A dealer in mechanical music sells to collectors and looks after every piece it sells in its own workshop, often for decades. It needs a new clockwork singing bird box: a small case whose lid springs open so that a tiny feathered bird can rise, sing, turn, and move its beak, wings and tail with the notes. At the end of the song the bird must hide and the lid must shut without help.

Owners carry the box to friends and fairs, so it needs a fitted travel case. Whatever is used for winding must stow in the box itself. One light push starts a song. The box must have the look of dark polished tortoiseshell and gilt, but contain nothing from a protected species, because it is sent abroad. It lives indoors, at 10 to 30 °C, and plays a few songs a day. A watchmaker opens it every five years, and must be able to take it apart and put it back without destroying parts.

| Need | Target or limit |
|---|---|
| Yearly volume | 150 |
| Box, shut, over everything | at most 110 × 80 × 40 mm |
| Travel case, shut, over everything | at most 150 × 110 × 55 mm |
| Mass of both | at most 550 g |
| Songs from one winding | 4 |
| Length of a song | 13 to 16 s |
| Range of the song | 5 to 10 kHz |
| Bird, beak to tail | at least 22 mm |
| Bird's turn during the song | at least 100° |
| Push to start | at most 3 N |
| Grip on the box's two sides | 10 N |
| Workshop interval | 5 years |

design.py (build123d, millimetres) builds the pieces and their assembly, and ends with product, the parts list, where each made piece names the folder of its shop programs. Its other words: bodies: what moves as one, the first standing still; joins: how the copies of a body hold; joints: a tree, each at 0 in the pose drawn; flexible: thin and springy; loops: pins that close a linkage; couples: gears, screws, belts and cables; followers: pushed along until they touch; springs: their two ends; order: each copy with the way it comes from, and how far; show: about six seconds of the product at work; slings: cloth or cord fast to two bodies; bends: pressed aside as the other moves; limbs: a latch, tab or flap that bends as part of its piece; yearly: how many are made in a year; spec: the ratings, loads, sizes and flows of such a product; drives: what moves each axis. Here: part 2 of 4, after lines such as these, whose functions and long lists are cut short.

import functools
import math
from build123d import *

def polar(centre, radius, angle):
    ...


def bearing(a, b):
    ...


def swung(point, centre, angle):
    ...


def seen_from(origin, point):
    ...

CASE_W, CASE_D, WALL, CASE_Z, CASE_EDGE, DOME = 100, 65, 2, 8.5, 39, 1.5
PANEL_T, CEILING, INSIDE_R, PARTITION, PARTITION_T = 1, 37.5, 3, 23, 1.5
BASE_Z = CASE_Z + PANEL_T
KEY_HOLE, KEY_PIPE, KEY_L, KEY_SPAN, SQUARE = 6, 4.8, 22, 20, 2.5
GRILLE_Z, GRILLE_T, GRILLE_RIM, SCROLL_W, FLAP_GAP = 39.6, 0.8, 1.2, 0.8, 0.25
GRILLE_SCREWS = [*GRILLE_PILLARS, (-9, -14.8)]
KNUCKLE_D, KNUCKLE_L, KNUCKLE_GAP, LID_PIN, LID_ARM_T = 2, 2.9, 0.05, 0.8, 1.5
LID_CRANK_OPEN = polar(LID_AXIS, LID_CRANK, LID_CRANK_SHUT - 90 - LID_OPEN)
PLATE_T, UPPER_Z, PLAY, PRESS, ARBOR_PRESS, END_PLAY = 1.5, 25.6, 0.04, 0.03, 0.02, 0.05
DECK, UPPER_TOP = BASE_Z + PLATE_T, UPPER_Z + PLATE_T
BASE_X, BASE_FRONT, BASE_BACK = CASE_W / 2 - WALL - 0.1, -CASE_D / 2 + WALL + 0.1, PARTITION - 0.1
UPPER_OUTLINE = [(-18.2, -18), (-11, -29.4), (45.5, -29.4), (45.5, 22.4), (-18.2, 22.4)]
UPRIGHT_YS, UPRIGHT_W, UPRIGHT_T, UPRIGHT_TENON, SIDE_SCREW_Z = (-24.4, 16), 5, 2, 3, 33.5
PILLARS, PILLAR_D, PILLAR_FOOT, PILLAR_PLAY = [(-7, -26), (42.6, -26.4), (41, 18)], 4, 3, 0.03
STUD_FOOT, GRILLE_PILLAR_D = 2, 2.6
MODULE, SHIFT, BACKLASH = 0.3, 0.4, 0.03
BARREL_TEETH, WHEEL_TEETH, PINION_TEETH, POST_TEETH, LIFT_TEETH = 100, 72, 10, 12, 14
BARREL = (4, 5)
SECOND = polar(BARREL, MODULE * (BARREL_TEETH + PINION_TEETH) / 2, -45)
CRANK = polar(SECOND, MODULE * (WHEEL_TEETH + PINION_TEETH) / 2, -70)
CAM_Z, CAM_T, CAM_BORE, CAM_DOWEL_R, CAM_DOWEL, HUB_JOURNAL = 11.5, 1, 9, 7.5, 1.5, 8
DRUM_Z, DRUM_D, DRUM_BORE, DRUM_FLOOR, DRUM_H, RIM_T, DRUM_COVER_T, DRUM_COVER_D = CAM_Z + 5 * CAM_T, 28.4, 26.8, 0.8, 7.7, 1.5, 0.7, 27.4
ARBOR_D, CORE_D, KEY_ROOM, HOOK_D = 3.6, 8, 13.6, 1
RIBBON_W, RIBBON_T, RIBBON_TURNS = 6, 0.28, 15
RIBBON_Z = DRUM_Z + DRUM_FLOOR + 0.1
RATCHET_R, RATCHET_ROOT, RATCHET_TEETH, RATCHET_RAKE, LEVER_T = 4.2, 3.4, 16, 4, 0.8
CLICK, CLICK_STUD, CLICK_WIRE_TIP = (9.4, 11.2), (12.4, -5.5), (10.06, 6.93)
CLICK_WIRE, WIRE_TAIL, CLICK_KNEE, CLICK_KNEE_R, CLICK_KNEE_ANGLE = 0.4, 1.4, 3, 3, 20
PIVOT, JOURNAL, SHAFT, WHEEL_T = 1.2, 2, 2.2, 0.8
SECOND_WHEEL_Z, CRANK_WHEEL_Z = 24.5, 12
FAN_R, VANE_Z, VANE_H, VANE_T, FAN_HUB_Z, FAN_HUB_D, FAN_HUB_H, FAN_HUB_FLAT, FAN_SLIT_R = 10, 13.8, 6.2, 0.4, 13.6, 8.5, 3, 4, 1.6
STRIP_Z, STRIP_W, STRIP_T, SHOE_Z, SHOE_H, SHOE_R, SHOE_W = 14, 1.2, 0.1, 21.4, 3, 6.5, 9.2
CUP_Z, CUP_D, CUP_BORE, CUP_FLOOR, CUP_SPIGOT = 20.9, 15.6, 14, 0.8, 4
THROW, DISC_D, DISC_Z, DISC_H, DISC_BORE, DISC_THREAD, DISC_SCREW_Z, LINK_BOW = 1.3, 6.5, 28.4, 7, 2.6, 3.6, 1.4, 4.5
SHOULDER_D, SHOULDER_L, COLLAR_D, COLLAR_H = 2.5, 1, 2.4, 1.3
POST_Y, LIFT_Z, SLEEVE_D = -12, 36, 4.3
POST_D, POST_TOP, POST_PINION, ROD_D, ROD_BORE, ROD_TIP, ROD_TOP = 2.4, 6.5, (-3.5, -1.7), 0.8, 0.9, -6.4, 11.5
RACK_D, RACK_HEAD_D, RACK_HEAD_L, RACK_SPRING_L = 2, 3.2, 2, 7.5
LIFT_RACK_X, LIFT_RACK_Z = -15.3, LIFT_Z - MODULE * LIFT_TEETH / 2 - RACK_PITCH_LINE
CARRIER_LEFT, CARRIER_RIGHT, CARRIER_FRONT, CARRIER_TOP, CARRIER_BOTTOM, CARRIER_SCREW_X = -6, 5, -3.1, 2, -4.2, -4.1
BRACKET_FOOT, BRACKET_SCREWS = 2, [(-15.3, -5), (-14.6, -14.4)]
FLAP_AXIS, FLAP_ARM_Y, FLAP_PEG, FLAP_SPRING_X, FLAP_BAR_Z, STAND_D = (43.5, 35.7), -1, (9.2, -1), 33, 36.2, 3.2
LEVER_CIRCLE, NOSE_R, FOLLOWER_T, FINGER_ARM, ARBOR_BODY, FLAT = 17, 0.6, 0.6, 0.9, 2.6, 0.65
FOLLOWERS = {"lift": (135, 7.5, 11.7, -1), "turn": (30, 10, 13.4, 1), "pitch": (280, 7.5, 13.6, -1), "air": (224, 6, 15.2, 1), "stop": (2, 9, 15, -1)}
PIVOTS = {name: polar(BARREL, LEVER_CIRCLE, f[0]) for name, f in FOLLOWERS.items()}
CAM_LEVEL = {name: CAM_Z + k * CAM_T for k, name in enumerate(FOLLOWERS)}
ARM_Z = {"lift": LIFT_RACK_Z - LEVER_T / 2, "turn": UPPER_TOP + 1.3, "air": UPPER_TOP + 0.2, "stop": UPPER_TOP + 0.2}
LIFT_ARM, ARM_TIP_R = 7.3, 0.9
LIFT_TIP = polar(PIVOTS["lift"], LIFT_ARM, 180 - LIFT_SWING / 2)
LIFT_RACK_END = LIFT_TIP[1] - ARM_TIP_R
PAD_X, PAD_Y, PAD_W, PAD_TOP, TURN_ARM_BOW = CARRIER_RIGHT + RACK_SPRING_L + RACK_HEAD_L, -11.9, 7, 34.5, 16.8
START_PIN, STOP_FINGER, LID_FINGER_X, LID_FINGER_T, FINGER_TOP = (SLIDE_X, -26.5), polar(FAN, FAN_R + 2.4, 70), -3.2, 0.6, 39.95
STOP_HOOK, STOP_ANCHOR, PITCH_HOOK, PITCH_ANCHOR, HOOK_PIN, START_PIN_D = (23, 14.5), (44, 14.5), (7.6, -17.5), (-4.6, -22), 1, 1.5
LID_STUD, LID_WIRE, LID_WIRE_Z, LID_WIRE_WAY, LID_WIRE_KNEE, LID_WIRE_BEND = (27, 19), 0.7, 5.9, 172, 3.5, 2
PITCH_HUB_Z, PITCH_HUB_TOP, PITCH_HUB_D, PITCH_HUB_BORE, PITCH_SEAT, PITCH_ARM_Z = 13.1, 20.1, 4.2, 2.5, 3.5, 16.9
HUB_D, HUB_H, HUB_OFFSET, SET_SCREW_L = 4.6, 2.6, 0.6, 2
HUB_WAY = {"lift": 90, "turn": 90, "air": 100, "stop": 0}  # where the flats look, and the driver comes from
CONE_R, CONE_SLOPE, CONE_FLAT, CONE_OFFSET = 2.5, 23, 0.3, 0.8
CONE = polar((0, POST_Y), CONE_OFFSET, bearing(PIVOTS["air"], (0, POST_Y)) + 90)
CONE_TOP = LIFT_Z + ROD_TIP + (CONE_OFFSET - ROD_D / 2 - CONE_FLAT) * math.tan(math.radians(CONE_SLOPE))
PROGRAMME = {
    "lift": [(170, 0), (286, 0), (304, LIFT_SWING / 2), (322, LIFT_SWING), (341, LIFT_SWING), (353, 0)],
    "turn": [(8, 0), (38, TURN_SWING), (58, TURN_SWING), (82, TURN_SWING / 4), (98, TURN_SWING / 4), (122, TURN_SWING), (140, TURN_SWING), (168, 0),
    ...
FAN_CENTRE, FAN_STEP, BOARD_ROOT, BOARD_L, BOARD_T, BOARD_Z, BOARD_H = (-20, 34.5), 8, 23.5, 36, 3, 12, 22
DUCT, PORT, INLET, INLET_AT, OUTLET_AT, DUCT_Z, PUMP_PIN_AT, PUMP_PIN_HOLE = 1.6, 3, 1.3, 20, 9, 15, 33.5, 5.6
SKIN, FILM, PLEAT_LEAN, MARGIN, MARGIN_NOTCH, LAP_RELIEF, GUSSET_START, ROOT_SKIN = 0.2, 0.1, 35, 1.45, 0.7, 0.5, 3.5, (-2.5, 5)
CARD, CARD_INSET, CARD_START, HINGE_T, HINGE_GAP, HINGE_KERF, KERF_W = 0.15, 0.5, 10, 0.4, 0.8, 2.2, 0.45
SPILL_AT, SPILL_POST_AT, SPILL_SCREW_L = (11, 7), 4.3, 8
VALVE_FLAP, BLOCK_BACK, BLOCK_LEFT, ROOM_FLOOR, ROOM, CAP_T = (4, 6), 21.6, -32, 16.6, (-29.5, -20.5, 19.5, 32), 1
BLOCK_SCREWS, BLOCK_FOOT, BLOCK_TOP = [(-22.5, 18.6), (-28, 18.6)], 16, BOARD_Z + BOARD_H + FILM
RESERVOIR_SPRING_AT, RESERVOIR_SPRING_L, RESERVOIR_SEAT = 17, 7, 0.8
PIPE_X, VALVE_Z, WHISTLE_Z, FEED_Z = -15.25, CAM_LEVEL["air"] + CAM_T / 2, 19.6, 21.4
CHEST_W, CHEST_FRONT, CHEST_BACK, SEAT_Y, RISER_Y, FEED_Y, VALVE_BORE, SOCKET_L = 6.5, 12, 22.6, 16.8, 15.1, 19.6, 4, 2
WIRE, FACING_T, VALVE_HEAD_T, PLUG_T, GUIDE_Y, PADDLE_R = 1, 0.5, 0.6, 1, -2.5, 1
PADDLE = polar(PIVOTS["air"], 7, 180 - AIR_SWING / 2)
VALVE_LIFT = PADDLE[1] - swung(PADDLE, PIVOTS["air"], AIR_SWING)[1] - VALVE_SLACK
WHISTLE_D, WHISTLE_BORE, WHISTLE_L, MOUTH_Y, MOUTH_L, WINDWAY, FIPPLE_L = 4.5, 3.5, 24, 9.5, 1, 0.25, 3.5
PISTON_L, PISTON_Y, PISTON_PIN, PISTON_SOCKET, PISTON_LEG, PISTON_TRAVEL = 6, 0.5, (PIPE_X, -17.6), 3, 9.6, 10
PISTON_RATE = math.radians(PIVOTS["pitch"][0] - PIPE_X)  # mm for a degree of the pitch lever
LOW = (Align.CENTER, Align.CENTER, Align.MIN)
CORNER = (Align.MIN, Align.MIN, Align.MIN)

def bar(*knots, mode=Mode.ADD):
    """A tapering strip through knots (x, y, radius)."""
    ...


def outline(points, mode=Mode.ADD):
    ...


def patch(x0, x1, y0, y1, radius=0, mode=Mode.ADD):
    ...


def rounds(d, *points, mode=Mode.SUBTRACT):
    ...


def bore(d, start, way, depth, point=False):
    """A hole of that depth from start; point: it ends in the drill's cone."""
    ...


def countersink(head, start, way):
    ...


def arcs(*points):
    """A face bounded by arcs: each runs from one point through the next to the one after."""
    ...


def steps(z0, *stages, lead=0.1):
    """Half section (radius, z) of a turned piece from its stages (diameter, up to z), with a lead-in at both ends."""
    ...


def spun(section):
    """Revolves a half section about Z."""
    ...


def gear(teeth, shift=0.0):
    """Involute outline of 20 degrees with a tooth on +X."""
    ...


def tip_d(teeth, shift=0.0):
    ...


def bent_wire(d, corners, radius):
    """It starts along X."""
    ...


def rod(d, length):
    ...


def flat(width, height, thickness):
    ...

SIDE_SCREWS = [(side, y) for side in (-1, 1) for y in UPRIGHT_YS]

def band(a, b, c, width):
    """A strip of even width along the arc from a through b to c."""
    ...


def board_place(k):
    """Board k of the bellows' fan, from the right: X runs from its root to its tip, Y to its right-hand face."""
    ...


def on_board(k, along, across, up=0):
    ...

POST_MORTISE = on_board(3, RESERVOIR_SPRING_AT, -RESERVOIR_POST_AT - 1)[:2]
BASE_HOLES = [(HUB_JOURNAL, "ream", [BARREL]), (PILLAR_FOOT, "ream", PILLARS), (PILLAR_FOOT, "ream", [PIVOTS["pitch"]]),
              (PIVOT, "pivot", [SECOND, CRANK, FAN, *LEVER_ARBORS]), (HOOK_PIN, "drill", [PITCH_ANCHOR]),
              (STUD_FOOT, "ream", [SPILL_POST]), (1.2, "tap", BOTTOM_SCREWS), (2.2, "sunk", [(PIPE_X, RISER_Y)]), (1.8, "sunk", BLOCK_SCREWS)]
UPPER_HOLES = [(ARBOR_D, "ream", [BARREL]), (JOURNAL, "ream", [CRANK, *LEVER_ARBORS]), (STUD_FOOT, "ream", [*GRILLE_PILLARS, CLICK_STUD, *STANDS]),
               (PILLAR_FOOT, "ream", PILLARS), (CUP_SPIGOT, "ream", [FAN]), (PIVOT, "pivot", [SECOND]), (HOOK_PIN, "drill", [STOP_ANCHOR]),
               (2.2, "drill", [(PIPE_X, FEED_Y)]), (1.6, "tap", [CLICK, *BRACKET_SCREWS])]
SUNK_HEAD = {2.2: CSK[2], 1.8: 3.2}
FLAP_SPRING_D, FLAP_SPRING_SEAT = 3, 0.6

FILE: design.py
def make_base_plate():
    with BuildPart() as plate:
        with BuildSketch():
            patch(-BASE_X, BASE_X, BASE_FRONT, BASE_BACK, INSIDE_R)
            for side, y in SIDE_SCREWS:
                patch(side * (BASE_X - UPRIGHT_T), side * (BASE_X + 2), y - UPRIGHT_TENON / 2 - 0.55, y + UPRIGHT_TENON / 2 + 0.55, 0.55, Mode.SUBTRACT)
            with Locations(POST_MORTISE):
                SlotOverall(3.2, 1.1, rotation=-3 * FAN_STEP, mode=Mode.SUBTRACT)
            # The piston rod's leg runs in this slot, so that the piston can't roll
            with Locations(PISTON_PIN):
                SlotCenterToCenter(PISTON_TRAVEL, WIRE + 0.1, rotation=90, mode=Mode.SUBTRACT)
            for d, _, places in BASE_HOLES:
                rounds(d, *places)
        extrude(amount=PLATE_T)
        for d, kind, places in BASE_HOLES:
            for at in places if kind == "sunk" else []:
                countersink(SUNK_HEAD[d], (*at, 0), (0, 0, 1))
    return plate.part


def make_upper_plate():
    with BuildPart() as plate:
        with BuildSketch() as shape:
            outline(UPPER_OUTLINE)
            fillet(shape.vertices(), 2.5)
            patch(27.5, 38.5, 2.5, 9.5, 3, Mode.SUBTRACT)
            patch(-2, 13.5, -26, -17, 3, Mode.SUBTRACT)
            patch(29.5, 40, -14, -6, 3, Mode.SUBTRACT)
            for d, _, places in UPPER_HOLES:
                rounds(d, *places)
        extrude(amount=PLATE_T)
        bore(FLAP_SPRING_D + 0.2, (FLAP_SPRING_X, FLAP_ARM_Y, PLATE_T), (0, 0, -1), FLAP_SPRING_SEAT)
    return plate.part


def make_upright():
    with BuildPart() as upright:
        with BuildSketch():
            bar((0, UPRIGHT_W / 2, UPRIGHT_W / 2), (0, SIDE_SCREW_Z - DECK, UPRIGHT_W / 2 - 0.2))
            patch(-UPRIGHT_W / 2, UPRIGHT_W / 2, 0, UPRIGHT_W / 2)
            patch(-UPRIGHT_TENON / 2, UPRIGHT_TENON / 2, -PLATE_T, 0)
            rounds(1.6, (0, SIDE_SCREW_Z - DECK))
        extrude(amount=UPRIGHT_T / 2, both=True)
    return upright.part


def post_section(foot, d, height, *spigot):
    return steps(-PLATE_T, (foot + PRESS, 0), (d, height), *spigot)


# Turned posts, pressed into a plate: section, thread in the top, its depth. The pillars' top spigots locate the upper plate
POSTS = {"pillar": (post_section(PILLAR_FOOT, PILLAR_D, UPPER_Z - DECK, (PILLAR_FOOT - PILLAR_PLAY, UPPER_TOP - 0.1 - DECK)), 2, 5.4),
         "grille": (post_section(STUD_FOOT, GRILLE_PILLAR_D, GRILLE_Z - UPPER_TOP), 1.2, 3.2),
         "pitch": (post_section(PILLAR_FOOT, PILLAR_D, PITCH_HUB_Z - END_PLAY - DECK, (PITCH_HUB_BORE - PLAY, PITCH_HUB_TOP + END_PLAY - DECK)), 1.6, 4.4)}


def tapped_post(name):
    section, thread, depth = POSTS[name]
    with BuildPart() as post:
        spun(section)
        bore(thread, (0, 0, section[-1][1]), (0, 0, -1), depth, point=True)
    return post.part


def make_pillar():
    return tapped_post("pillar")


def make_grille_pillar():
    return tapped_post("grille")


def make_pitch_stud():
    return tapped_post("pitch")


# ---- Motor

DRUM_TOP = DRUM_Z + DRUM_H
CAM_DOWELS = [polar((0, 0), CAM_DOWEL_R, angle) for angle in (0, 150)]
HOOK_Z = RIBBON_Z + RIBBON_W / 2 - 1
BARREL_SECTION = steps(BASE_Z + 0.1, (HUB_JOURNAL - PLAY, DECK + END_PLAY), (CAM_BORE + PRESS, DRUM_Z), (DRUM_D, DRUM_TOP - RIM_T), (tip_d(BARREL_TEETH, -SHIFT), DRUM_TOP))
BARREL_TURN = bearing(BARREL, SECOND)


def make_barrel():
    """Z as in the box. Its hub carries the cams and runs in the base plate, round the key."""
    with BuildPart() as barrel:
        spun(steps(BASE_Z + 0.1, (HUB_JOURNAL - PLAY, DECK + END_PLAY), (CAM_BORE + PRESS, DRUM_Z), (DRUM_D, DRUM_TOP)))
        with BuildSketch(Plane.XY.offset(DRUM_TOP - RIM_T)):
            add(gear(BARREL_TEETH, -SHIFT))
        extrude(amount=RIM_T)
        bore(DRUM_BORE, (0, 0, DRUM_Z + DRUM_FLOOR), (0, 0, 1), DRUM_H)
        bore(DRUM_COVER_D, (0, 0, DRUM_TOP), (0, 0, -1), DRUM_COVER_T)
        bore(KEY_HOLE, (0, 0, KEY_ROOM), (0, 0, -1), 6)
        bore(ARBOR_D, (0, 0, BASE_Z), (0, 0, 1), 10)
        bore(HOOK_D, (DRUM_D / 2, 0, HOOK_Z), (-1, 0, 0), 2)
    return barrel.part


BARREL_COVER_SECTION = steps(0, (DRUM_COVER_D + PRESS, DRUM_COVER_T), (6, UPPER_Z - END_PLAY - DRUM_TOP + DRUM_COVER_T))


def make_barrel_cover():
    with BuildPart() as cover:
        spun(BARREL_COVER_SECTION)
        bore(ARBOR_D, (0, 0, 0), (0, 0, 1), 5)
    return cover.part


RATCHET_Z = UPPER_TOP + 0.1
ARBOR_SECTION = steps(CASE_Z + 0.4, (ARBOR_D - PLAY, RIBBON_Z - END_PLAY), (CORE_D, RIBBON_Z + RIBBON_W + END_PLAY), (ARBOR_D - PLAY, RATCHET_Z + LEVER_T - 0.05))
ARBOR_THREAD, INNER_HOOK_L = 4, 4
ARBOR_SQUARES = [(ARBOR_SECTION[0][1], KEY_ROOM), (RATCHET_Z, ARBOR_SECTION[-1][1])]


def make_barrel_arbor():
    with BuildPart() as arbor:
        spun(ARBOR_SECTION)
        for low, high in ARBOR_SQUARES:
            with BuildSketch(Plane.XY.offset(low)):
                Circle(ARBOR_D)
                Rectangle(SQUARE, SQUARE, mode=Mode.SUBTRACT)
            extrude(amount=high - low, mode=Mode.SUBTRACT)
        bore(HOOK_D + 0.05, (CORE_D / 2, 0, HOOK_Z), (-1, 0, 0), INNER_HOOK_L, point=True)
        bore(1.6, (0, 0, ARBOR_SECTION[-1][1]), (0, 0, -1), ARBOR_THREAD, point=True)
    return arbor.part


def make_mainspring():
    """A bought ribbon, part wound. It runs outward anticlockwise, so the arbor winds it clockwise and the barrel follows clockwise."""
    inner, outer, count, flare = CORE_D / 2 + 0.02, DRUM_BORE / 2 - RIBBON_T - 0.02, 8 * RIBBON_TURNS + 2, 0.45
    ramp = lambda k, first, last: min(max((k - first) / (last - first), 0), 1)
    radius = lambda k: inner + (outer - flare - inner) * ramp(k, 2, count - 2) + flare * ramp(k, count - 6, count - 2)
    edge = lambda out: [polar((0, 0), radius(k) + out, 45 * (k - 1)) for k in range(count + 1)]
    with BuildPart() as spring:
        with BuildSketch():
            add(arcs(*edge(0), polar((0, 0), outer + RIBBON_T / 2, 45.4), *edge(RIBBON_T)[::-1], polar((0, 0), inner + RIBBON_T / 2, -46)))
        extrude(amount=RIBBON_W)
        # A round eye for the arbor's pin, and a keyhole for the barrel's headed hook
        for d, start, angle in ((HOOK_D + 0.1, inner - 0.2, 0), (HOOK_D + 0.1, outer - 0.1, 0), (2, outer - 0.1, -4)):
            bore(d, (*polar((0, 0), start, angle), HOOK_Z - RIBBON_Z), (*polar((0, 0), 1, angle), 0), RIBBON_T + 0.22)
    return spring.part


def ratchet_tooth(k):
    """Tip and root of a tooth's steep face, which looks anticlockwise, square to the click."""
    angle = 360 * k / RATCHET_TEETH + 8
    return polar((0, 0), RATCHET_R, angle - RATCHET_RAKE), polar((0, 0), RATCHET_ROOT, angle)


def make_ratchet():
    with BuildPart() as ratchet:
        with BuildSketch():
            outline([p for k in range(RATCHET_TEETH) for p in ratchet_tooth(k)])
            Rectangle(SQUARE + 0.04, SQUARE + 0.04, mode=Mode.SUBTRACT)
        extrude(amount=LEVER_T)
    return ratchet.part


CLICK_BACK = (9.3, 6.9, 0.55)


def make_click():
    beak = seen_from(CLICK, polar(BARREL, RATCHET_ROOT + 0.08, 9.2))
    with BuildPart() as click:
        with BuildSketch():
            bar((0, 0, 2.1), seen_from(CLICK, CLICK_BACK))
            outline([beak, swung(beak, (0, 0), 14), (0.3, -3), (-0.8, -2.9)])
            rounds(SHOULDER_D + 0.05, (0, 0))
        extrude(amount=LEVER_T)
    return click.part


CLICK_WIRE_Z = 0.5
CLICK_STUD_SECTION = post_section(STUD_FOOT, 3, 1.1)
CLICK_WIRE_WAY = (bearing(CLICK_STUD, CLICK_WIRE_TIP) - CLICK_KNEE_ANGLE
                  + math.degrees(math.asin(CLICK_KNEE * math.sin(math.radians(CLICK_KNEE_ANGLE)) / math.dist(CLICK_STUD, CLICK_WIRE_TIP))))
CLICK_WIRE_PATH = [(-WIRE_TAIL, 0), (CLICK_KNEE, 0), swung(seen_from(CLICK_STUD, CLICK_WIRE_TIP), (0, 0), -CLICK_WIRE_WAY)]


def make_click_stud():
    with BuildPart() as stud:
        spun(CLICK_STUD_SECTION)
        bore(CLICK_WIRE, (-2, 0, CLICK_WIRE_Z), (1, 0, 0), 4)
    return stud.part


def make_click_spring():
    """Its knee is bent further than it sits, so that its tip presses the click in."""
    return bent_wire(CLICK_WIRE, CLICK_WIRE_PATH, CLICK_KNEE_R)


# ---- Cams and their levers


def nose(name):
    """Centre of a follower's nose, as drawn."""
    angle, arm, radius, side = FOLLOWERS[name]
    return polar(BARREL, radius, angle + side * math.degrees(math.acos((LEVER_CIRCLE**2 + radius**2 - arm**2) / (2 * LEVER_CIRCLE * radius))))


def cam(name):
    """The path of the nose round the cam, less the nose's radius. Two dowels time the five cams as a pack, which is then pressed on the barrel's hub."""
    rows = PROGRAMME[name]
    spot = lambda angle, swing: swung(seen_from(BARREL, swung(nose(name), PIVOTS[name], swing)), (0, 0), angle - BARREL_TURN)
    path = [Edge.make_three_point_arc(*[(*spot(a0 + (a1 - a0) * f, s0 + (s1 - s0) * f), 0) for f in (0, 0.5, 1)])
            for (a0, s0), (a1, s1) in zip(rows, [*rows[1:], (rows[0][0] + 360, rows[0][1])])]
    inward = lambda edge, f: Vector(0, 0, 1).cross(edge.tangent_at(f))
    joints = []
    for edge, after in zip(path, [*path[1:], path[0]]):
        corner, a, b = edge.position_at(1), inward(edge, 1), inward(after, 0)
        valley = a.cross(b).Z < -0.1  # as round as the nose; a crest is sharp
        joints.append([corner + way * NOSE_R for way in (a, (a + b).normalized(), b)] if valley else [corner + (a + b) * NOSE_R / (1 + a.dot(b))])
    points = []
    for k, edge in enumerate(path):
        middle = 0.5 if edge.length > 3 else edge.param_at_point(edge.closest_points((joints[k - 1][-1] + joints[k][0]) / 2)[0])
        points += [edge.position_at(middle) + inward(edge, middle) * NOSE_R, *joints[k]]
    with BuildPart() as disc:
        with BuildSketch():
            add(arcs(*[(p.X, p.Y) for p in (points[-1], *points[:-1])]))
            rounds(CAM_BORE, (0, 0))
            rounds(CAM_DOWEL, *CAM_DOWELS)
        extrude(amount=CAM_T)
    return disc.part


def make_lift_cam():
    return cam("lift")


def make_turn_cam():
    return cam("turn")


def make_pitch_cam():
    return cam("pitch")


def make_air_cam():
    return cam("air")


def make_stop_cam():
    return cam("stop")


def lever(name, *arms, follower=False, holes=(), cuts=(), pads=(), thickness=LEVER_T):
    """A flat lever about its pivot. Arms are knots (x, y, radius) in the box; a follower has a hooked nose as well."""
    local = functools.partial(seen_from, PIVOTS[name])
    if follower:
        tip = nose(name)
        elbow = polar(tip, 3.6 if name == "lift" else 2.3, bearing(BARREL, tip) - FOLLOWERS[name][3] * 12)
        arms = [[(*elbow, 0.8), (*tip, NOSE_R)], *arms]
    with BuildPart() as part:
        with BuildSketch():
            Circle(2.3 if name == "pitch" else 1.9)
            for knots in arms:
                bar((0, 0, 1.3), *map(local, knots))
            for corners in pads:
                outline([local(p) for p in corners])
            for knots in cuts:
                bar(*map(local, knots), mode=Mode.SUBTRACT)
            for d, at in holes:
                rounds(d, local(at))
            if name == "pitch":
                rounds(PITCH_SEAT, (0, 0))
            else:
                # A D-hole on the arbor's flat; an arm's is easier, as its hub centres it
                d, chord = (JOURNAL, FLAT + 0.02) if follower else (JOURNAL + 0.2, FLAT + 0.05)
                rounds(d, (0, 0))
                outline([swung(p, (0, 0), HUB_WAY[name]) for p in ((chord, -1), (1.2, -1), (1.2, 1), (chord, 1))])
        extrude(amount=thickness)
    return part.part


def make_lift_follower():
    return lever("lift", follower=True, thickness=FOLLOWER_T)


def make_turn_follower():
    return lever("turn", follower=True, thickness=FOLLOWER_T)


def make_air_follower():
    """Its paddle presses the valve rod."""
    return lever("air", [(*PADDLE, PADDLE_R)], follower=True, thickness=FOLLOWER_T)


def make_stop_follower():
    """Its finger reaches the fan only in the last third of the drop, when the nose is already falling free into the sheer notch.
    The arm is slender, and springs under the vane's blow."""
    arm = [(*at, FINGER_ARM / 2) for at in ((24, 4.2), (33, 0), (STOP_FINGER[0] + 0.8, STOP_FINGER[1] + 3))]
    return lever("stop", [*arm, (*STOP_FINGER, 0.6)], follower=True, thickness=FOLLOWER_T)


def make_pitch_lever():
    """The follower of the pitch cam. The spring's pin stands in its tail and in the pitch arm's, and so times the two."""
    return lever("pitch", [(*PITCH_HOOK, 1.4)], follower=True, holes=[(HOOK_PIN, PITCH_HOOK)], thickness=FOLLOWER_T)


PITCH_WAY = bearing(PIVOTS["pitch"], PISTON_PIN)


def make_pitch_arm():
    """Its fork holds the piston rod's leg close under the whistle; it is an involute, and always pushes along the bore."""
    fork = lambda along, across=0: polar(polar(PISTON_PIN, along, PITCH_WAY), across, PITCH_WAY + 90)
    track = [swung((PIPE_X, PISTON_PIN[1] - PISTON_RATE * swing), PIVOTS["pitch"], -swing) for swing in (-13, -4, 3, 10, 17)]
    return lever("pitch", [(*fork(-5), 1), (*fork(-1.4, -0.35), 1.6)], [(*PITCH_HOOK, 1.4)], holes=[(HOOK_PIN, PITCH_HOOK)],
                 pads=[[fork(-1.4, -2), fork(2.2, -2), fork(2.2, 1.3), fork(-1.4, 1.3)]], cuts=[[(*p, WIRE / 2 + 0.05) for p in track]])


PITCH_HUB_SECTION = steps(PITCH_HUB_Z, (PITCH_SEAT - PLAY, CAM_LEVEL["pitch"] + (CAM_T + FOLLOWER_T) / 2), (PITCH_HUB_D, PITCH_ARM_Z), (PITCH_SEAT - PLAY, PITCH_HUB_TOP))


def make_pitch_hub():
    """Z as in the box. It is long, so that the spring can't tip the nose out of its cam's lane."""
    with BuildPart() as hub:
        spun(PITCH_HUB_SECTION)
        bore(PITCH_HUB_BORE, (0, 0, PITCH_HUB_Z), (0, 0, 1), PITCH_HUB_TOP - PITCH_HUB_Z)
    return hub.part


def make_lift_arm():
    return lever("lift", [(*polar(LIFT_TIP, 1.9, 60), 0.8), (*LIFT_TIP, ARM_TIP_R)])


def make_air_arm():
    return lever("air", [(-3.5, -8.4, 0.9), (*CONE, 1.8)], holes=[(STUD_FOOT, CONE)])


TENON = 1.6


def tenon(x0, x1, y):
    """Corners of a block that ends at x0 in a tenon through to x1."""
    back, wide = x0 - 2 * math.copysign(1, x1 - x0), TENON / 2 + 0.7
    return [(back, y - wide), (x0, y - wide), (x0, y - TENON / 2), (x1, y - TENON / 2), (x1, y + TENON / 2), (x0, y + TENON / 2), (x0, y + wide), (back, y + wide)]


def make_turn_arm():
    """It bows to the right where the flap's arm dips over it."""
    return lever("turn", [(TURN_ARM_BOW, 3, 1), (TURN_ARM_BOW, -3, 1), (13.2, -7, 1), (13.2, PAD_Y, 1)], pads=[tenon(PAD_X, PAD_X + LEVER_T, PAD_Y)])


def make_turn_pad():
    """Wide enough to bear on the rack's head all through the bird's swing."""
    with BuildPart() as pad:
        with BuildSketch():
            outline([(-1.7, 0), (1.7, 0), (PAD_W / 2, 2.6), (PAD_W / 2, PAD_TOP - ARM_Z["turn"]), (-PAD_W / 2, PAD_TOP - ARM_Z["turn"]), (-PAD_W / 2, 2.6)])
            patch(-TENON / 2 - 0.03, TENON / 2 + 0.03, 0, LEVER_T, mode=Mode.SUBTRACT)
        extrude(amount=LEVER_T)
    return pad.part


def make_stop_arm():
    """One arm to the slide, one to the lid's finger, and a tail for its own spring and the lid's."""
    y = LID_CRANK_OPEN[0]
    return lever("stop", [(23.1, -2.3, 1.3), (24.6, -8, 1.2), (26.2, -20, 1), (*START_PIN, 1.6)], [(15.4, 10.4, 1.1), (9.6, 17.4, 1), (2.5, 17.6, 1), (LID_FINGER_X + 1.8, y + 0.2, 1)],
                 [(*STOP_HOOK, 1.4), (*LID_STUD, 2)], holes=[(START_PIN_D, START_PIN), (HOOK_PIN, STOP_HOOK), (STUD_FOOT, LID_STUD)],
                 pads=[tenon(LID_FINGER_X + LID_FINGER_T / 2, LID_FINGER_X - LID_FINGER_T / 2, y)])


def make_lid_finger():
    """Stands in front of the lid's crank pin, and pushes the lid shut."""
    height, face = FINGER_TOP - ARM_Z["stop"], -LID_PIN / 2 - 0.04
    with BuildPart() as finger:
        with BuildSketch():
            outline([(-2.4, 0), (1.6, 0), (1.6, 1.6), (face, 1.6), (face, height), (face - 1, height), (-2.4, 1.6)])
            patch(-TENON / 2 - 0.03, TENON / 2 + 0.03, 0, LEVER_T, mode=Mode.SUBTRACT)
        extrude(amount=LID_FINGER_T / 2, both=True)
    return finger.part


LID_STUD_SECTION = steps(-LEVER_T, (STUD_FOOT - 0.06, 0), (3, LID_WIRE_Z + 0.8))


def make_lid_stud():
    with BuildPart() as stud:
        spun(LID_STUD_SECTION)
        bore(LID_WIRE + 0.05, (-2, 0, LID_WIRE_Z), (1, 0, 0), 4)
    return stud.part


LID_WIRE_LEVEL = ARM_Z["stop"] + LEVER_T + LID_WIRE_Z
LID_WIRE_END = (LID_FINGER_X, LID_CRANK_OPEN[0] + (LID_PIN + LID_WIRE) / 2)
LID_WIRE_FOOT = swung(seen_from(LID_STUD, LID_WIRE_END), (0, 0), -LID_WIRE_WAY)
LID_WIRE_PATH = [(-WIRE_TAIL, 0, 0), (LID_WIRE_KNEE, 0, 0), (*LID_WIRE_FOOT, 0), (*LID_WIRE_FOOT, FINGER_TOP - LID_WIRE_LEVEL)]


def make_lid_spring():
    """Rides on the stop arm and opens the lid with 0.7 N on its crank pin; it gives way if the lid is pushed down during the song.
    It runs straight, square to its load and close under the pin, so that its tip neither dips nor walks along the pin."""
    return bent_wire(LID_WIRE, LID_WIRE_PATH, LID_WIRE_BEND)


CONE_H = CONE_TOP - ARM_Z["air"] - LEVER_T
CONE_SECTION = [(0, -LEVER_T), (STUD_FOOT / 2 - 0.03, -LEVER_T), (STUD_FOOT / 2 - 0.03, 0), (CONE_R, 0),
                (CONE_R, CONE_H - (CONE_R - CONE_FLAT) * math.tan(math.radians(CONE_SLOPE))), (CONE_FLAT, CONE_H), (0, CONE_H)]


def make_cone():
    """Slides under the push rod and lifts it with each note."""
    with BuildPart() as cone:
        spun(CONE_SECTION)
    return cone.part


def follower_z(name):
    return CAM_LEVEL[name] + (CAM_T - FOLLOWER_T) / 2


def hub_z(name):
    return ARM_Z[name] + (-HUB_H if name == "lift" else LEVER_T)


HUB_SECTION = steps(0, (HUB_D, HUB_H))

def make_lever_hub():
    """Bored off centre to give a wall to its set screw, which bears on the arbor's flat and sets the arm in height."""
    with BuildPart() as hub:
        spun(HUB_SECTION)
        bore(JOURNAL, (-HUB_OFFSET, 0, 0), (0, 0, 1), HUB_H)
        bore(1.6, (HUB_D / 2, 0, HUB_H / 2), (-1, 0, 0), HUB_D / 2 + HUB_OFFSET)
    return hub.part


def lever_arbor_section(name):
    return steps(BASE_Z + 0.1, (PIVOT - PLAY, DECK + END_PLAY), (JOURNAL - PLAY, follower_z(name) + FOLLOWER_T), (ARBOR_BODY, UPPER_Z - END_PLAY), (JOURNAL - PLAY, max(ARM_Z[name] + LEVER_T, hub_z(name) + HUB_H) + 0.1))


def arbor_flats(name):
    return [(BASE_Z + 0.1, follower_z(name) + FOLLOWER_T), (min(ARM_Z[name], hub_z(name)) - 0.1, lever_arbor_section(name)[-1][1])]


def lever_arbor(name):
    """Z as in the box; two flats on +X key the follower and the arm, and so time them."""
    with BuildPart() as arbor:
        spun(lever_arbor_section(name))
        for low, high in arbor_flats(name):
            with Locations((FLAT, -2, low)):
                Box(2, 4, high - low, align=CORNER, mode=Mode.SUBTRACT)
    return arbor.part


def make_lift_arbor():
    return lever_arbor("lift")


def make_turn_arbor():
    return lever_arbor("turn")


def make_air_arbor():
    return lever_arbor("air")


def make_stop_arbor():
    return lever_arbor("stop")


# ---- Train

PINION_D = tip_d(PINION_TEETH, SHIFT)
LOWER_PIVOT, UPPER_PIVOT = (PIVOT - PLAY, DECK + END_PLAY), (PIVOT - PLAY, UPPER_TOP - 0.1)
# Pinions, Z as in the box for the train, along their own axes for lift and post: first z, stages, teeth, shift
PINIONS = {
    "second": (BASE_Z + 0.1, [LOWER_PIVOT, (JOURNAL, DRUM_TOP - RIM_T - 0.4), (PINION_D, SECOND_WHEEL_Z), (JOURNAL + ARBOR_PRESS, UPPER_Z - END_PLAY), UPPER_PIVOT], PINION_TEETH, SHIFT),
    "crank": (BASE_Z + 0.1, [LOWER_PIVOT, (JOURNAL + ARBOR_PRESS, CRANK_WHEEL_Z + WHEEL_T), (SHAFT + 0.2, SECOND_WHEEL_Z - 0.4), (PINION_D, UPPER_Z - END_PLAY), (JOURNAL - PLAY, DISC_Z + DISC_BORE - 0.6)], PINION_TEETH, SHIFT),
    "fan": (BASE_Z + 0.1, [LOWER_PIVOT, (JOURNAL - 0.4, CRANK_WHEEL_Z - 0.4), (PINION_D, FAN_HUB_Z), (JOURNAL + ARBOR_PRESS, FAN_HUB_Z + FAN_HUB_H),
                           (JOURNAL - 0.2, UPPER_Z - CUP_FLOOR - END_PLAY), UPPER_PIVOT], PINION_TEETH, SHIFT),
    "lift": (LIFT_RACK_X - 1, [(tip_d(LIFT_TEETH), LIFT_RACK_X + 1), (3.2, -11.55), (POST_D - PLAY, -1.6)], LIFT_TEETH, 0),
    "post": (POST_PINION[0], [(tip_d(POST_TEETH), POST_PINION[1]), (POST_D - PLAY, POST_TOP)], POST_TEETH, 0),
}


def toothed_span(name):
    start, stages, teeth, shift = PINIONS[name]
    k = [d for d, _ in stages].index(tip_d(teeth, shift))
    return stages[k - 1][1] if k else start, stages[k][1]


def pinion(name):
    start, stages, teeth, shift = PINIONS[name]
    low, high = toothed_span(name)
    with BuildPart() as part:
        spun(steps(start, *[(MODULE * (teeth - 3) if d == tip_d(teeth, shift) else d, z) for d, z in stages]))
        with BuildSketch(Plane.XY.offset(low)):
            add(gear(teeth, shift))
        extrude(amount=high - low)
    return part.part


def make_second_pinion():
    return pinion("second")


def make_crank_pinion():
    return pinion("crank")


def make_fan_pinion():
    return pinion("fan")


def make_wheel(toothed=True):
    with BuildSketch() as windows:
        Circle(8.8)
        Rectangle(20, 1.6, mode=Mode.SUBTRACT)
        Rectangle(1.6, 20, mode=Mode.SUBTRACT)
        fillet(windows.vertices(), 1.6)
    with BuildPart() as wheel:
        with BuildSketch():
            if toothed:
                add(gear(WHEEL_TEETH, -SHIFT))
            else:
                Circle(tip_d(WHEEL_TEETH, -SHIFT) / 2)
            add(windows.sketch, mode=Mode.SUBTRACT)
            rounds(JOURNAL, (0, 0))
        extrude(amount=WHEEL_T)
    return wheel.part


FAN_HUB_SECTION = steps(0, (FAN_HUB_D, FAN_HUB_H))
CUP_SECTION = steps(CUP_Z, (CUP_D, UPPER_Z), (CUP_SPIGOT + PRESS, UPPER_TOP))


def make_fan_hub():
    """Two deep slits for the vanes, and two flats for the strips."""
    with BuildPart() as hub:
        spun(FAN_HUB_SECTION)
        with BuildSketch():
            Circle(JOURNAL / 2)
            for side in (-1, 1):
                patch(side * FAN_SLIT_R, side * FAN_HUB_D, -VANE_T / 2 - 0.025, VANE_T / 2 + 0.025)
                patch(-FAN_HUB_D, FAN_HUB_D, side * FAN_HUB_FLAT, side * FAN_HUB_D)
        extrude(amount=FAN_HUB_H, mode=Mode.SUBTRACT)
    return hub.part


def make_governor_spring():
    return flat(STRIP_W, SHOE_Z + SHOE_H - STRIP_Z, STRIP_T)


def make_governor_weight():
    """A shoe about the fan's axis; its flat back lies on the strip."""
    with BuildPart() as shoe:
        with BuildSketch():
            Circle(SHOE_R)
            patch(-SHOE_W / 2, SHOE_W / 2, FAN_HUB_FLAT + STRIP_T, CUP_D, mode=Mode.INTERSECT)
        extrude(amount=SHOE_H)
    return shoe.part


def make_brake_cup():
    """Z as in the box. It hangs under the upper plate and is the fan's top bearing, so that its bore runs true."""
    with BuildPart() as cup:
        spun(CUP_SECTION)
        bore(CUP_BORE, (0, 0, CUP_Z), (0, 0, 1), UPPER_Z - CUP_FLOOR - CUP_Z)
        bore(PIVOT, (0, 0, CUP_Z), (0, 0, 1), UPPER_TOP - CUP_Z)
    return cup.part


def make_vane():
    with BuildPart() as vane:
        with BuildSketch():
            patch(FAN_SLIT_R, FAN_R, 0, VANE_H, 0.4)
        extrude(amount=VANE_T / 2, both=True)
    return vane.part


DISC_SECTION = steps(0, (DISC_D, DISC_H))


def make_crank_disc():
    with BuildPart() as disc:
        spun(DISC_SECTION)
        bore(JOURNAL, (0, 0, 0), (0, 0, 1), DISC_BORE, point=True)
        bore(1.6, (DISC_D / 2, 0, DISC_SCREW_Z), (-1, 0, 0), DISC_D / 2)
        bore(1.6, (THROW, 0, DISC_H), (0, 0, -1), DISC_THREAD, point=True)
    return disc.part


PUMP_PIN = on_board(1, PUMP_PIN_AT, 0)[:2]
CRANK_WAY = bearing(CRANK, PUMP_PIN) + 90
CRANK_PIN = polar(CRANK, THROW, CRANK_WAY)
LINK_L, LINK_Z = math.dist(CRANK_PIN, PUMP_PIN), DISC_Z + DISC_H + 0.1


def make_pump_link():
    """Bowed to the front, clear of the folded bird's push rod. The heads of the crank's screw and of the pump pin keep it on."""
    with BuildPart() as link:
        with BuildSketch():
            add(band((0, 0), (LINK_L / 2, LINK_BOW), (LINK_L, 0), 2))
            rounds(4.4, (0, 0), mode=Mode.ADD)
            rounds(3, (LINK_L, 0), mode=Mode.ADD)
            rounds(SHOULDER_D + 0.05, (0, 0))
            rounds(WIRE + 0.1, (LINK_L, 0))
        extrude(amount=LEVER_T)
    return link.part


COLLAR_SECTION = steps(0, (COLLAR_D, COLLAR_H))


def make_pump_collar():
    """Under the link's far eye: it lengthens the bearing and keeps the link off the boards."""
    with BuildPart() as collar:
        spun(COLLAR_SECTION)
        bore(WIRE + 0.1, (0, 0, 0), (0, 0, 1), COLLAR_H)
    return collar.part


# ---- Bellows


def board(root=0.0, ports=(), holes=()):
    """X from the root, Y up, Z through its thickness toward the left. Holes are (diameter, start, way, depth).
    A board that swings stands off the head block, and has a kerf for its hinge."""
    with BuildPart() as part:
        with BuildSketch():
            patch(root, BOARD_L, 0, BOARD_H)
            for at in ports:
                rounds(PORT, at)
        extrude(amount=BOARD_T / 2, both=True)
        for hole in holes:
            bore(*hole, point=True)
        if root:
            with Locations((root, BOARD_H / 2, 0)):
                Box(2 * HINGE_KERF, BOARD_H, KERF_W, mode=Mode.SUBTRACT)
    return part.part


def duct(side):
    """From a chamber on that side, along the board to the head block."""
    return [(DUCT, (0, DUCT_Z, 0), (1, 0, 0), OUTLET_AT), (2, (OUTLET_AT, DUCT_Z, side * BOARD_T / 2), (0, 0, -side), 1.7)]


BOARDS = {
    "right": dict(holes=duct(1)),
    "pump": dict(root=HINGE_GAP, ports=[(INLET_AT, BOARD_H / 2)], holes=[(INLET, (INLET_AT, BOARD_H, 0), (0, -1, 0), BOARD_H / 2 - 1), (WIRE + 0.05, (PUMP_PIN_AT, BOARD_H, 0), (0, -1, 0), PUMP_PIN_HOLE)]),
    "middle": dict(ports=[(INLET_AT + 6, BOARD_H / 2)], holes=duct(1)),
    "reservoir": dict(root=HINGE_GAP, ports=[SPILL_AT]),
}


def make_right_board():
    return board(**BOARDS["right"])


def make_pump_board():
    """Air comes in at its top edge and passes a flap on either face."""
    return board(**BOARDS["pump"])


def make_middle_board():
    return board(**BOARDS["middle"])


RESERVOIR_SPRING_D = 3.6


def make_reservoir_board():
    with BuildPart() as part:
        add(board(**BOARDS["reservoir"]))
        bore(RESERVOIR_SPRING_D + 0.4, (RESERVOIR_SPRING_AT, BOARD_H / 2, BOARD_T / 2), (0, 0, -1), RESERVOIR_SEAT)
    return part.part


def make_spring_post():
    """X from the spring's seat outward, Y up from the base plate; its peg stands in the spring."""
    axis = BOARD_Z + BOARD_H / 2 - DECK
    with BuildPart() as post:
        with BuildSketch():
            outline([(-1.2, 0), (0, 0), (0, -PLATE_T), (2, -PLATE_T), (2, 0), (2.8, 0), (2.2, axis + 2.5), (0, axis + 2.5), (0, axis - 2.5)])
            bar((0.5, axis, 1.2), (-1, axis, 1.1))
        extrude(amount=0.5, both=True)
    return post.part


SPILL_Z = BOARD_Z + SPILL_AT[1] - DECK
SPILL_POST_SECTION = post_section(STUD_FOOT, STAND_D, SPILL_Z + 1.8)


def make_spill_post():
    """Its screw reaches through the reservoir's board and lifts the spill flap when the reservoir is full, so that the train runs on between notes."""
    with BuildPart() as post:
        spun(SPILL_POST_SECTION)
        bore(1.6, (-2, 0, SPILL_Z), (1, 0, 0), 4)
    return post.part


BLOCK_RIGHT = FAN_CENTRE[0] + BOARD_T / 2
# Ducts of the head block: mouth on a board's root, and where each comes out in the wind room
BLOCK_DUCTS = [(on_board(0, 0, 0)[:2], (-22.8, ROOM_FLOOR)), (on_board(2, 0, 0)[:2], (-26.6, ROOM_FLOOR))]
HINGED_BOARDS = (1, 3)


def make_head_block():
    """In the box's X and Y. Its wind room joins the right chamber, the reservoir and the chest."""
    facets = [polar(FAN_CENTRE, BOARD_ROOT / math.cos(math.radians(FAN_STEP / 2)), 270 - (k + 0.5) * FAN_STEP) for k in range(3)]
    left = on_board(3, 0, -BOARD_T / 2)[:2]
    z = BOARD_Z + DUCT_Z - DECK
    with BuildPart() as block:
        with BuildSketch():
            outline([(BLOCK_RIGHT, FAN_CENTRE[1] - BOARD_ROOT), *facets, left, (BLOCK_LEFT, left[1] + 3), (BLOCK_LEFT, BLOCK_BACK), (BLOCK_RIGHT, BLOCK_BACK)])
        extrude(amount=BLOCK_TOP - DECK)
        # A step for the lower root skins, and the hinges' kerfs
        with BuildSketch():
            patch(BLOCK_LEFT, BLOCK_RIGHT, 0, BLOCK_FOOT)
        extrude(amount=BOARD_Z - FILM - DECK, mode=Mode.SUBTRACT)
        with Locations(*[board_place(k) for k in HINGED_BOARDS]):
            Box(2 * HINGE_KERF, KERF_W, 2 * BLOCK_TOP, mode=Mode.SUBTRACT)
        with BuildSketch(Plane.XZ.offset(-BLOCK_BACK)):
            patch(*ROOM[:2], ROOM[2] - DECK, ROOM[3] - DECK, 1.5)
        extrude(amount=BLOCK_BACK - ROOM_FLOOR, mode=Mode.SUBTRACT)
        for mouth, end in BLOCK_DUCTS:
            way = Vector(*seen_from(mouth, end), 0).normalized()
            bore(DUCT, Vector(*mouth, z) - way * 0.6, way, math.dist(mouth, end) + 1.2)
        bore(2, (BLOCK_RIGHT, FEED_Y, FEED_Z - DECK), (-1, 0, 0), 3.6)
        for at in BLOCK_SCREWS:
            bore(1.1, (*at, 0), (0, 0, 1), 5, point=True)
    return block.part


def make_block_cap():
    return flat(BLOCK_RIGHT - BLOCK_LEFT, BLOCK_TOP - DECK, CAP_T)


def make_skin_hinge():
    """A strip let into board and block; it bends in the gap between them, with about 7 N mm a radian."""
    return flat(HINGE_GAP + 2 * HINGE_KERF, BOARD_H, HINGE_T)


def make_valve_flap():
    return flat(*VALVE_FLAP, SKIN)


# A chamber is a wedge whose skins fold inward: a gusset above and below, then a pleat in front that laps them. Each is glued by its
# margins over the boards' edges, and stiffened inside with card, so that the wind can't turn it inside out. A spot of glue closes each corner
WEDGE_APEX = BOARD_T / 2 / math.sin(math.radians(FAN_STEP / 2))
WEDGE_ROOT, SKIN_Z = BOARD_ROOT - WEDGE_APEX * math.cos(math.radians(FAN_STEP / 2)), (BOARD_H + FILM) / 2


def on_wedge(along, over, z):
    """In a chamber: so far along a board from its root, and so far over its edge."""
    return Vector(*swung((WEDGE_ROOT + along, over), (0, 0), FAN_STEP / 2), z)


def mirrored(points, y=-1, z=1):
    return [Vector(p.X, y * p.Y, z * p.Z) for p in points]


# The folds meet in three points: the gusset's peak, the board's corner, and the inner end of the mitre between gusset and pleat
PEAK, MITRE_OUT = Vector(FILM / math.sin(math.radians(FAN_STEP / 2)), 0, SKIN_Z), on_wedge(BOARD_L + FILM / 2, -FILM, SKIN_Z)
FOLD = MITRE_OUT.Y / math.tan(math.radians(PLEAT_LEAN))
MITRE_IN = Vector(MITRE_OUT.X - FOLD, 0, SKIN_Z - FOLD)
GUSSET_OUTWARD = (MITRE_IN - PEAK).cross(MITRE_OUT - PEAK).normalized()
PLEAT_OUTWARD = Vector(*polar((0, 0), 1, PLEAT_LEAN - 90))


def gusset_half(start, short, inset=0.0):
    """From so far along the board to so far short of the pleat, and so far in from the board's edge."""
    first, last = (on_wedge(start, 0, 0).X - PEAK.X) / (MITRE_OUT.X - PEAK.X), 1 - short / PLEAT_OUTWARD.dot(MITRE_OUT - PEAK)
    crease, edge, mitre = MITRE_IN - PEAK, MITRE_OUT - PEAK, (MITRE_OUT - MITRE_IN).normalized()
    back = mitre * inset / mitre.cross(edge.normalized()).length
    return [PEAK + crease * first, PEAK + crease * last, PEAK + edge * last - back, PEAK + edge * first - back]


def pleat_half(inset=0.0):
    """Its mitres lie one skin outside the gussets."""
    mitre, lift = MITRE_OUT - MITRE_IN, Vector(0, 0, FILM / GUSSET_OUTWARD.Z)
    width = math.hypot(mitre.X, mitre.Y)
    top = [p + lift - (0, 0, inset * mitre.length / width) for p in (MITRE_IN, MITRE_OUT - mitre * inset / width)]
    return [*mirrored(top[:1], 1, -1), *top, *mirrored(top[1:], 1, -1)]


def both_halves(half, *flaps):
    """The faces of a skin: each has the number of the face that it hangs on, and its corners, of which the first two lie on that fold."""
    return [(None, half), (0, mirrored(half)), *[(0, flap) for flap in flaps], *[(1, mirrored(flap)) for flap in flaps]]


def gusset_faces():
    """Its margins are notched round the pump's inlet and pin."""
    notches = [(at + along, over) for at in (PUMP_PIN_AT, INLET_AT) for along, over in ((1.2, MARGIN), (0.6, MARGIN_NOTCH), (-0.6, MARGIN_NOTCH), (-1.2, MARGIN))]
    margin = [(0, 0), (GUSSET_START - 1, 0), (GUSSET_START - 0.5, -FILM), (BOARD_L, -FILM), (BOARD_L, MARGIN), *notches, (0, MARGIN)]
    return both_halves(gusset_half(GUSSET_START, FILM), [on_wedge(*at, SKIN_Z) for at in (*margin[2:], *margin[:2])])


def pleat_faces():
    half = pleat_half()
    margin = [on_wedge(BOARD_L + FILM / 2, over, side * BOARD_H / 2) for over, side in ((-FILM, -1), (-FILM, 1), (MARGIN, 1), (MARGIN, -1))]
    way = (half[2] - half[1]).normalized()
    start, end, back = half[1] + way * LAP_RELIEF, half[2] - way * LAP_RELIEF, GUSSET_OUTWARD.cross(way)
    lap = [start, end, end + (back - way) * MARGIN, start + (back + way) * MARGIN]
    return both_halves(half, margin, lap, mirrored(lap, 1, -1))


def card_faces(half, outward):
    """A card lies inside its skin, and is scored along the skin's crease."""
    inward = Vector(outward.X, 0, outward.Z)
    return both_halves([p - inward * (FILM + CARD) / 2 / inward.length**2 for p in half])


SKIN_FACES = {"gusset": (gusset_faces(), FILM), "pleat": (pleat_faces(), FILM),
              "gusset card": (card_faces(gusset_half(CARD_START, CARD_INSET, CARD_INSET), GUSSET_OUTWARD), CARD),
              "pleat card": (card_faces(pleat_half(CARD_INSET), PLEAT_OUTWARD), CARD)}


def creases(name):
    """The flat faces of a skin, cut back to its bends, and the bends: both faces' numbers, start and end on the first, and the ways into both."""
    skin, thickness = SKIN_FACES[name]
    faces, folds, bends = [Face(Wire.make_polygon(corners)) for _, corners in skin], [], []
    for k, (parent, (a, b, *_)) in enumerate(skin[1:], 1):
        way = (b - a).normalized()
        inward = [(faces[j].center() - a - way * way.dot(faces[j].center() - a)).normalized() for j in (parent, k)]
        folds.append((parent, k, a, way, inward, 1.5 * thickness / math.tan(math.radians(inward[0].get_angle(inward[1]) / 2))))
    for parent, k, a, way, inward, setback in folds:
        for j, into in zip((parent, k), inward):
            faces[j] = faces[j].split(Plane(a + into * setback, z_dir=into))
    for parent, k, a, way, inward, setback in folds:
        spans = [sorted(way.dot(Vector(v) - a) for v in faces[j].vertices() if abs(into.dot(Vector(v) - a) - setback) < 1e-4) for j, into in zip((parent, k), inward)]
        ends = (max(span[0] for span in spans), min(span[-1] for span in spans))
        bends.append((parent, k, *[a + inward[0] * setback + way * end for end in ends], *inward))
    return faces, bends


def folded(name):
    """Its bends have an inside radius of one thickness."""
    (faces, bends), thickness = creases(name), SKIN_FACES[name][1]
    with BuildPart() as skin:
        for face in faces:
            extrude(face, thickness / 2, both=True)
        for _, _, start, end, first, second in bends:
            inside = (second - first * first.dot(second)).normalized() * thickness / 2
            section = Face(Wire.make_polygon([start + inside, end + inside, end - inside, start - inside]))
            add(Solid.revolve(section, 180 - first.get_angle(second), Axis(start + inside * 3, second.cross(first))))
    return skin.part


def make_pleat():
    return folded("pleat")


def make_gusset():
    return folded("gusset")


def make_pleat_card():
    return folded("pleat card")


def make_gusset_card():
    return folded("gusset card")


def make_root_skin():
    """Laps the head block and the gusset's end, over the hinge's gap."""
    half = [on_wedge(along, MARGIN, 0) for along in ROOT_SKIN]
    with BuildPart() as skin:
        with BuildSketch():
            outline([(p.X, p.Y) for p in (*half, *mirrored(half[::-1]))])
        extrude(amount=FILM)
    return skin.part


# ---- Chest and whistle

CHEST_TOP = UPPER_Z - DECK
# Drillings of the chest, from its front edge on the base plate: diameter, start, way, depth
CHEST_HOLES = {
    "valve": (VALVE_BORE, (0, CHEST_BACK - CHEST_FRONT, VALVE_Z - DECK), (0, -1, 0), CHEST_BACK - SEAT_Y),
    "throat": (2, (0, SEAT_Y - CHEST_FRONT, VALVE_Z - DECK), (0, -1, 0), SEAT_Y - RISER_Y + 0.3),
    "rod": (WIRE + 0.05, (0, RISER_Y - CHEST_FRONT, VALVE_Z - DECK), (0, -1, 0), RISER_Y - CHEST_FRONT + 0.3),
    "socket": (WHISTLE_D + 0.05, (0, 0, WHISTLE_Z - DECK), (0, 1, 0), SOCKET_L),
    "foot": (2, (0, SOCKET_L, WHISTLE_Z - DECK), (0, 1, 0), RISER_Y - CHEST_FRONT - SOCKET_L + 0.3),
    "riser": (1.6, (0, RISER_Y - CHEST_FRONT, 0), (0, 0, 1), WHISTLE_Z - DECK),
    "feed": (1.6, (0, FEED_Y - CHEST_FRONT, CHEST_TOP), (0, 0, -1), UPPER_Z - VALVE_Z),
    "inlet": (1.6, (-CHEST_W / 2, FEED_Y - CHEST_FRONT, FEED_Z - DECK), (1, 0, 0), CHEST_W / 2),
}
CHEST_THREAD, VALVE_REAMED = 3.2, 5


def make_chest():
    """Its two fixing screws also plug the upright airways."""
    with BuildPart() as chest:
        Box(CHEST_W, CHEST_BACK - CHEST_FRONT, CHEST_TOP, align=(Align.CENTER, Align.MIN, Align.MIN))
        for hole in CHEST_HOLES.values():
            bore(*hole)
        for name in ("riser", "feed"):
            bore(2, *CHEST_HOLES[name][1:3], CHEST_THREAD)
    return chest.part


VALVE_SECTION = steps(0, (VALVE_BORE - 0.8, VALVE_HEAD_T), (2, VALVE_HEAD_T + 0.8))
PLUG_SECTION = steps(0, (VALVE_BORE + PRESS, PLUG_T))
VALVE_Y = SEAT_Y + VALVE_LIFT + FACING_T
VALVE_ROD_END = PADDLE[1] + PADDLE_R
VALVE_ROD_L = VALVE_Y + VALVE_HEAD_T + 0.8 - VALVE_ROD_END
VALVE_SPRING_L = CHEST_BACK - PLUG_T - VALVE_Y - VALVE_HEAD_T


def make_valve_head():
    with BuildPart() as head:
        spun(VALVE_SECTION)
        bore(WIRE + 0.05, (0, 0, 0), (0, 0, 1), 3)
    return head.part


def make_valve_facing():
    with BuildPart() as facing:
        Cylinder(VALVE_BORE / 2 - 0.4, FACING_T, align=LOW)
        Hole(WIRE / 2)
    return facing.part


def make_valve_rod():
    return rod(WIRE, VALVE_ROD_L)


def make_valve_plug():
    with BuildPart() as plug:
        spun(PLUG_SECTION)
    return plug.part


WHISTLE_SECTION = steps(0, (WHISTLE_D, WHISTLE_L))
MOUTH = CHEST_FRONT + SOCKET_L - MOUTH_Y
LIP = WHISTLE_BORE / 2 - WINDWAY
MOUTH_FLOOR, LIP_BEVEL = LIP - 0.3, [(LIP + 0.25, MOUTH + MOUTH_L), (WHISTLE_D / 2 + 0.1, MOUTH + MOUTH_L + 2.4)]


def make_whistle():
    """A stopped pipe of 5 to 10 kHz; at 0.6 kPa it takes 7.3 cm3/s, and the pump gives 8.5 in the slowest song and 10 in the fastest."""
    with BuildPart() as whistle:
        spun(WHISTLE_SECTION)
        bore(WHISTLE_BORE, (0, 0, 0), (0, 0, 1), WHISTLE_L)
        # The mouth, with its bevelled lip
        with BuildSketch(Plane.XZ):
            outline([(MOUTH_FLOOR, MOUTH), (MOUTH_FLOOR, MOUTH + MOUTH_L), *LIP_BEVEL, (LIP_BEVEL[1][0], MOUTH)])
        extrude(amount=WHISTLE_D, both=True, mode=Mode.SUBTRACT)
    return whistle.part


FIPPLE_SECTION = steps(0, (WHISTLE_BORE + PRESS, FIPPLE_L))


def make_fipple():
    """Its flat leaves the windway."""
    with BuildPart() as fipple:
        spun(FIPPLE_SECTION)
        with Locations((LIP, -2, 0)):
            Box(2, 4, FIPPLE_L, align=CORNER, mode=Mode.SUBTRACT)
    return fipple.part


PISTON_SECTION = steps(0, (WHISTLE_BORE - 0.03, PISTON_L))
PISTON_ROD_L, PISTON_BEND = PISTON_Y - PISTON_L + PISTON_SOCKET - PISTON_PIN[1], 1.5


def make_piston():
    with BuildPart() as piston:
        spun(PISTON_SECTION)
        bore(WIRE + 0.05, (0, 0, PISTON_L), (0, 0, -1), PISTON_SOCKET, point=True)
    return piston.part


def make_piston_rod():
    with BuildPart() as wire:
        with BuildLine(Plane.YZ) as path:
            FilletPolyline((0, 0), (-PISTON_ROD_L, 0), (-PISTON_ROD_L, -PISTON_LEG), radius=PISTON_BEND)
        with BuildSketch(Plane.XZ):
            Circle(WIRE / 2)
        sweep(path=path.line)
    return wire.part


def make_rod_guide():
    with BuildPart() as guide:
        with BuildSketch():
            bar((0, 0, WHISTLE_D / 2 + 0.75), (0, VALVE_Z - WHISTLE_Z, 1.5))
            rounds(WHISTLE_D + 0.05, (0, 0))
            rounds(WIRE + 0.1, (0, VALVE_Z - WHISTLE_Z))
        extrude(amount=LEVER_T)
    return guide.part


# ---- Lift, turn and flap

GUIDE_END = LIFT_RACK_END - RACK_HEAD_L - RACK_SPRING_L
GUIDE_START = -2.5


def make_bracket():
    """In the box's X and Y: the carrier's bearing, which also bears the grille, and the lift rack's guide."""
    bearing_x = (-11.5, CARRIER_LEFT - 0.05)
    with BuildPart() as bracket:
        with BuildSketch():
            patch(LIFT_RACK_X - 2, LIFT_RACK_X + 2, -16.4, GUIDE_END, 1)
            patch(LIFT_RACK_X - 2, bearing_x[1], -16.4, -9.9, 1)
            rounds(1.7, *BRACKET_SCREWS)
        extrude(amount=BRACKET_FOOT)
        with BuildSketch():
            patch(*bearing_x, -16.4, -9.9, 1)
        extrude(amount=GRILLE_Z - UPPER_TOP)
        with BuildSketch():
            patch(LIFT_RACK_X - 2, LIFT_RACK_X + 2, GUIDE_START, GUIDE_END, 1)
        extrude(amount=LIFT_RACK_Z + 2 - UPPER_TOP)
        bore(POST_D, (bearing_x[1], POST_Y, LIFT_Z - UPPER_TOP), (-1, 0, 0), 6)
        bore(RACK_D + PLAY, (LIFT_RACK_X, GUIDE_END, LIFT_RACK_Z - UPPER_TOP), (0, -1, 0), GUIDE_END - GUIDE_START)
        bore(1.2, (*GRILLE_SCREWS[-1], GRILLE_Z - UPPER_TOP), (0, 0, -1), POSTS["grille"][2], point=True)
    return bracket.part
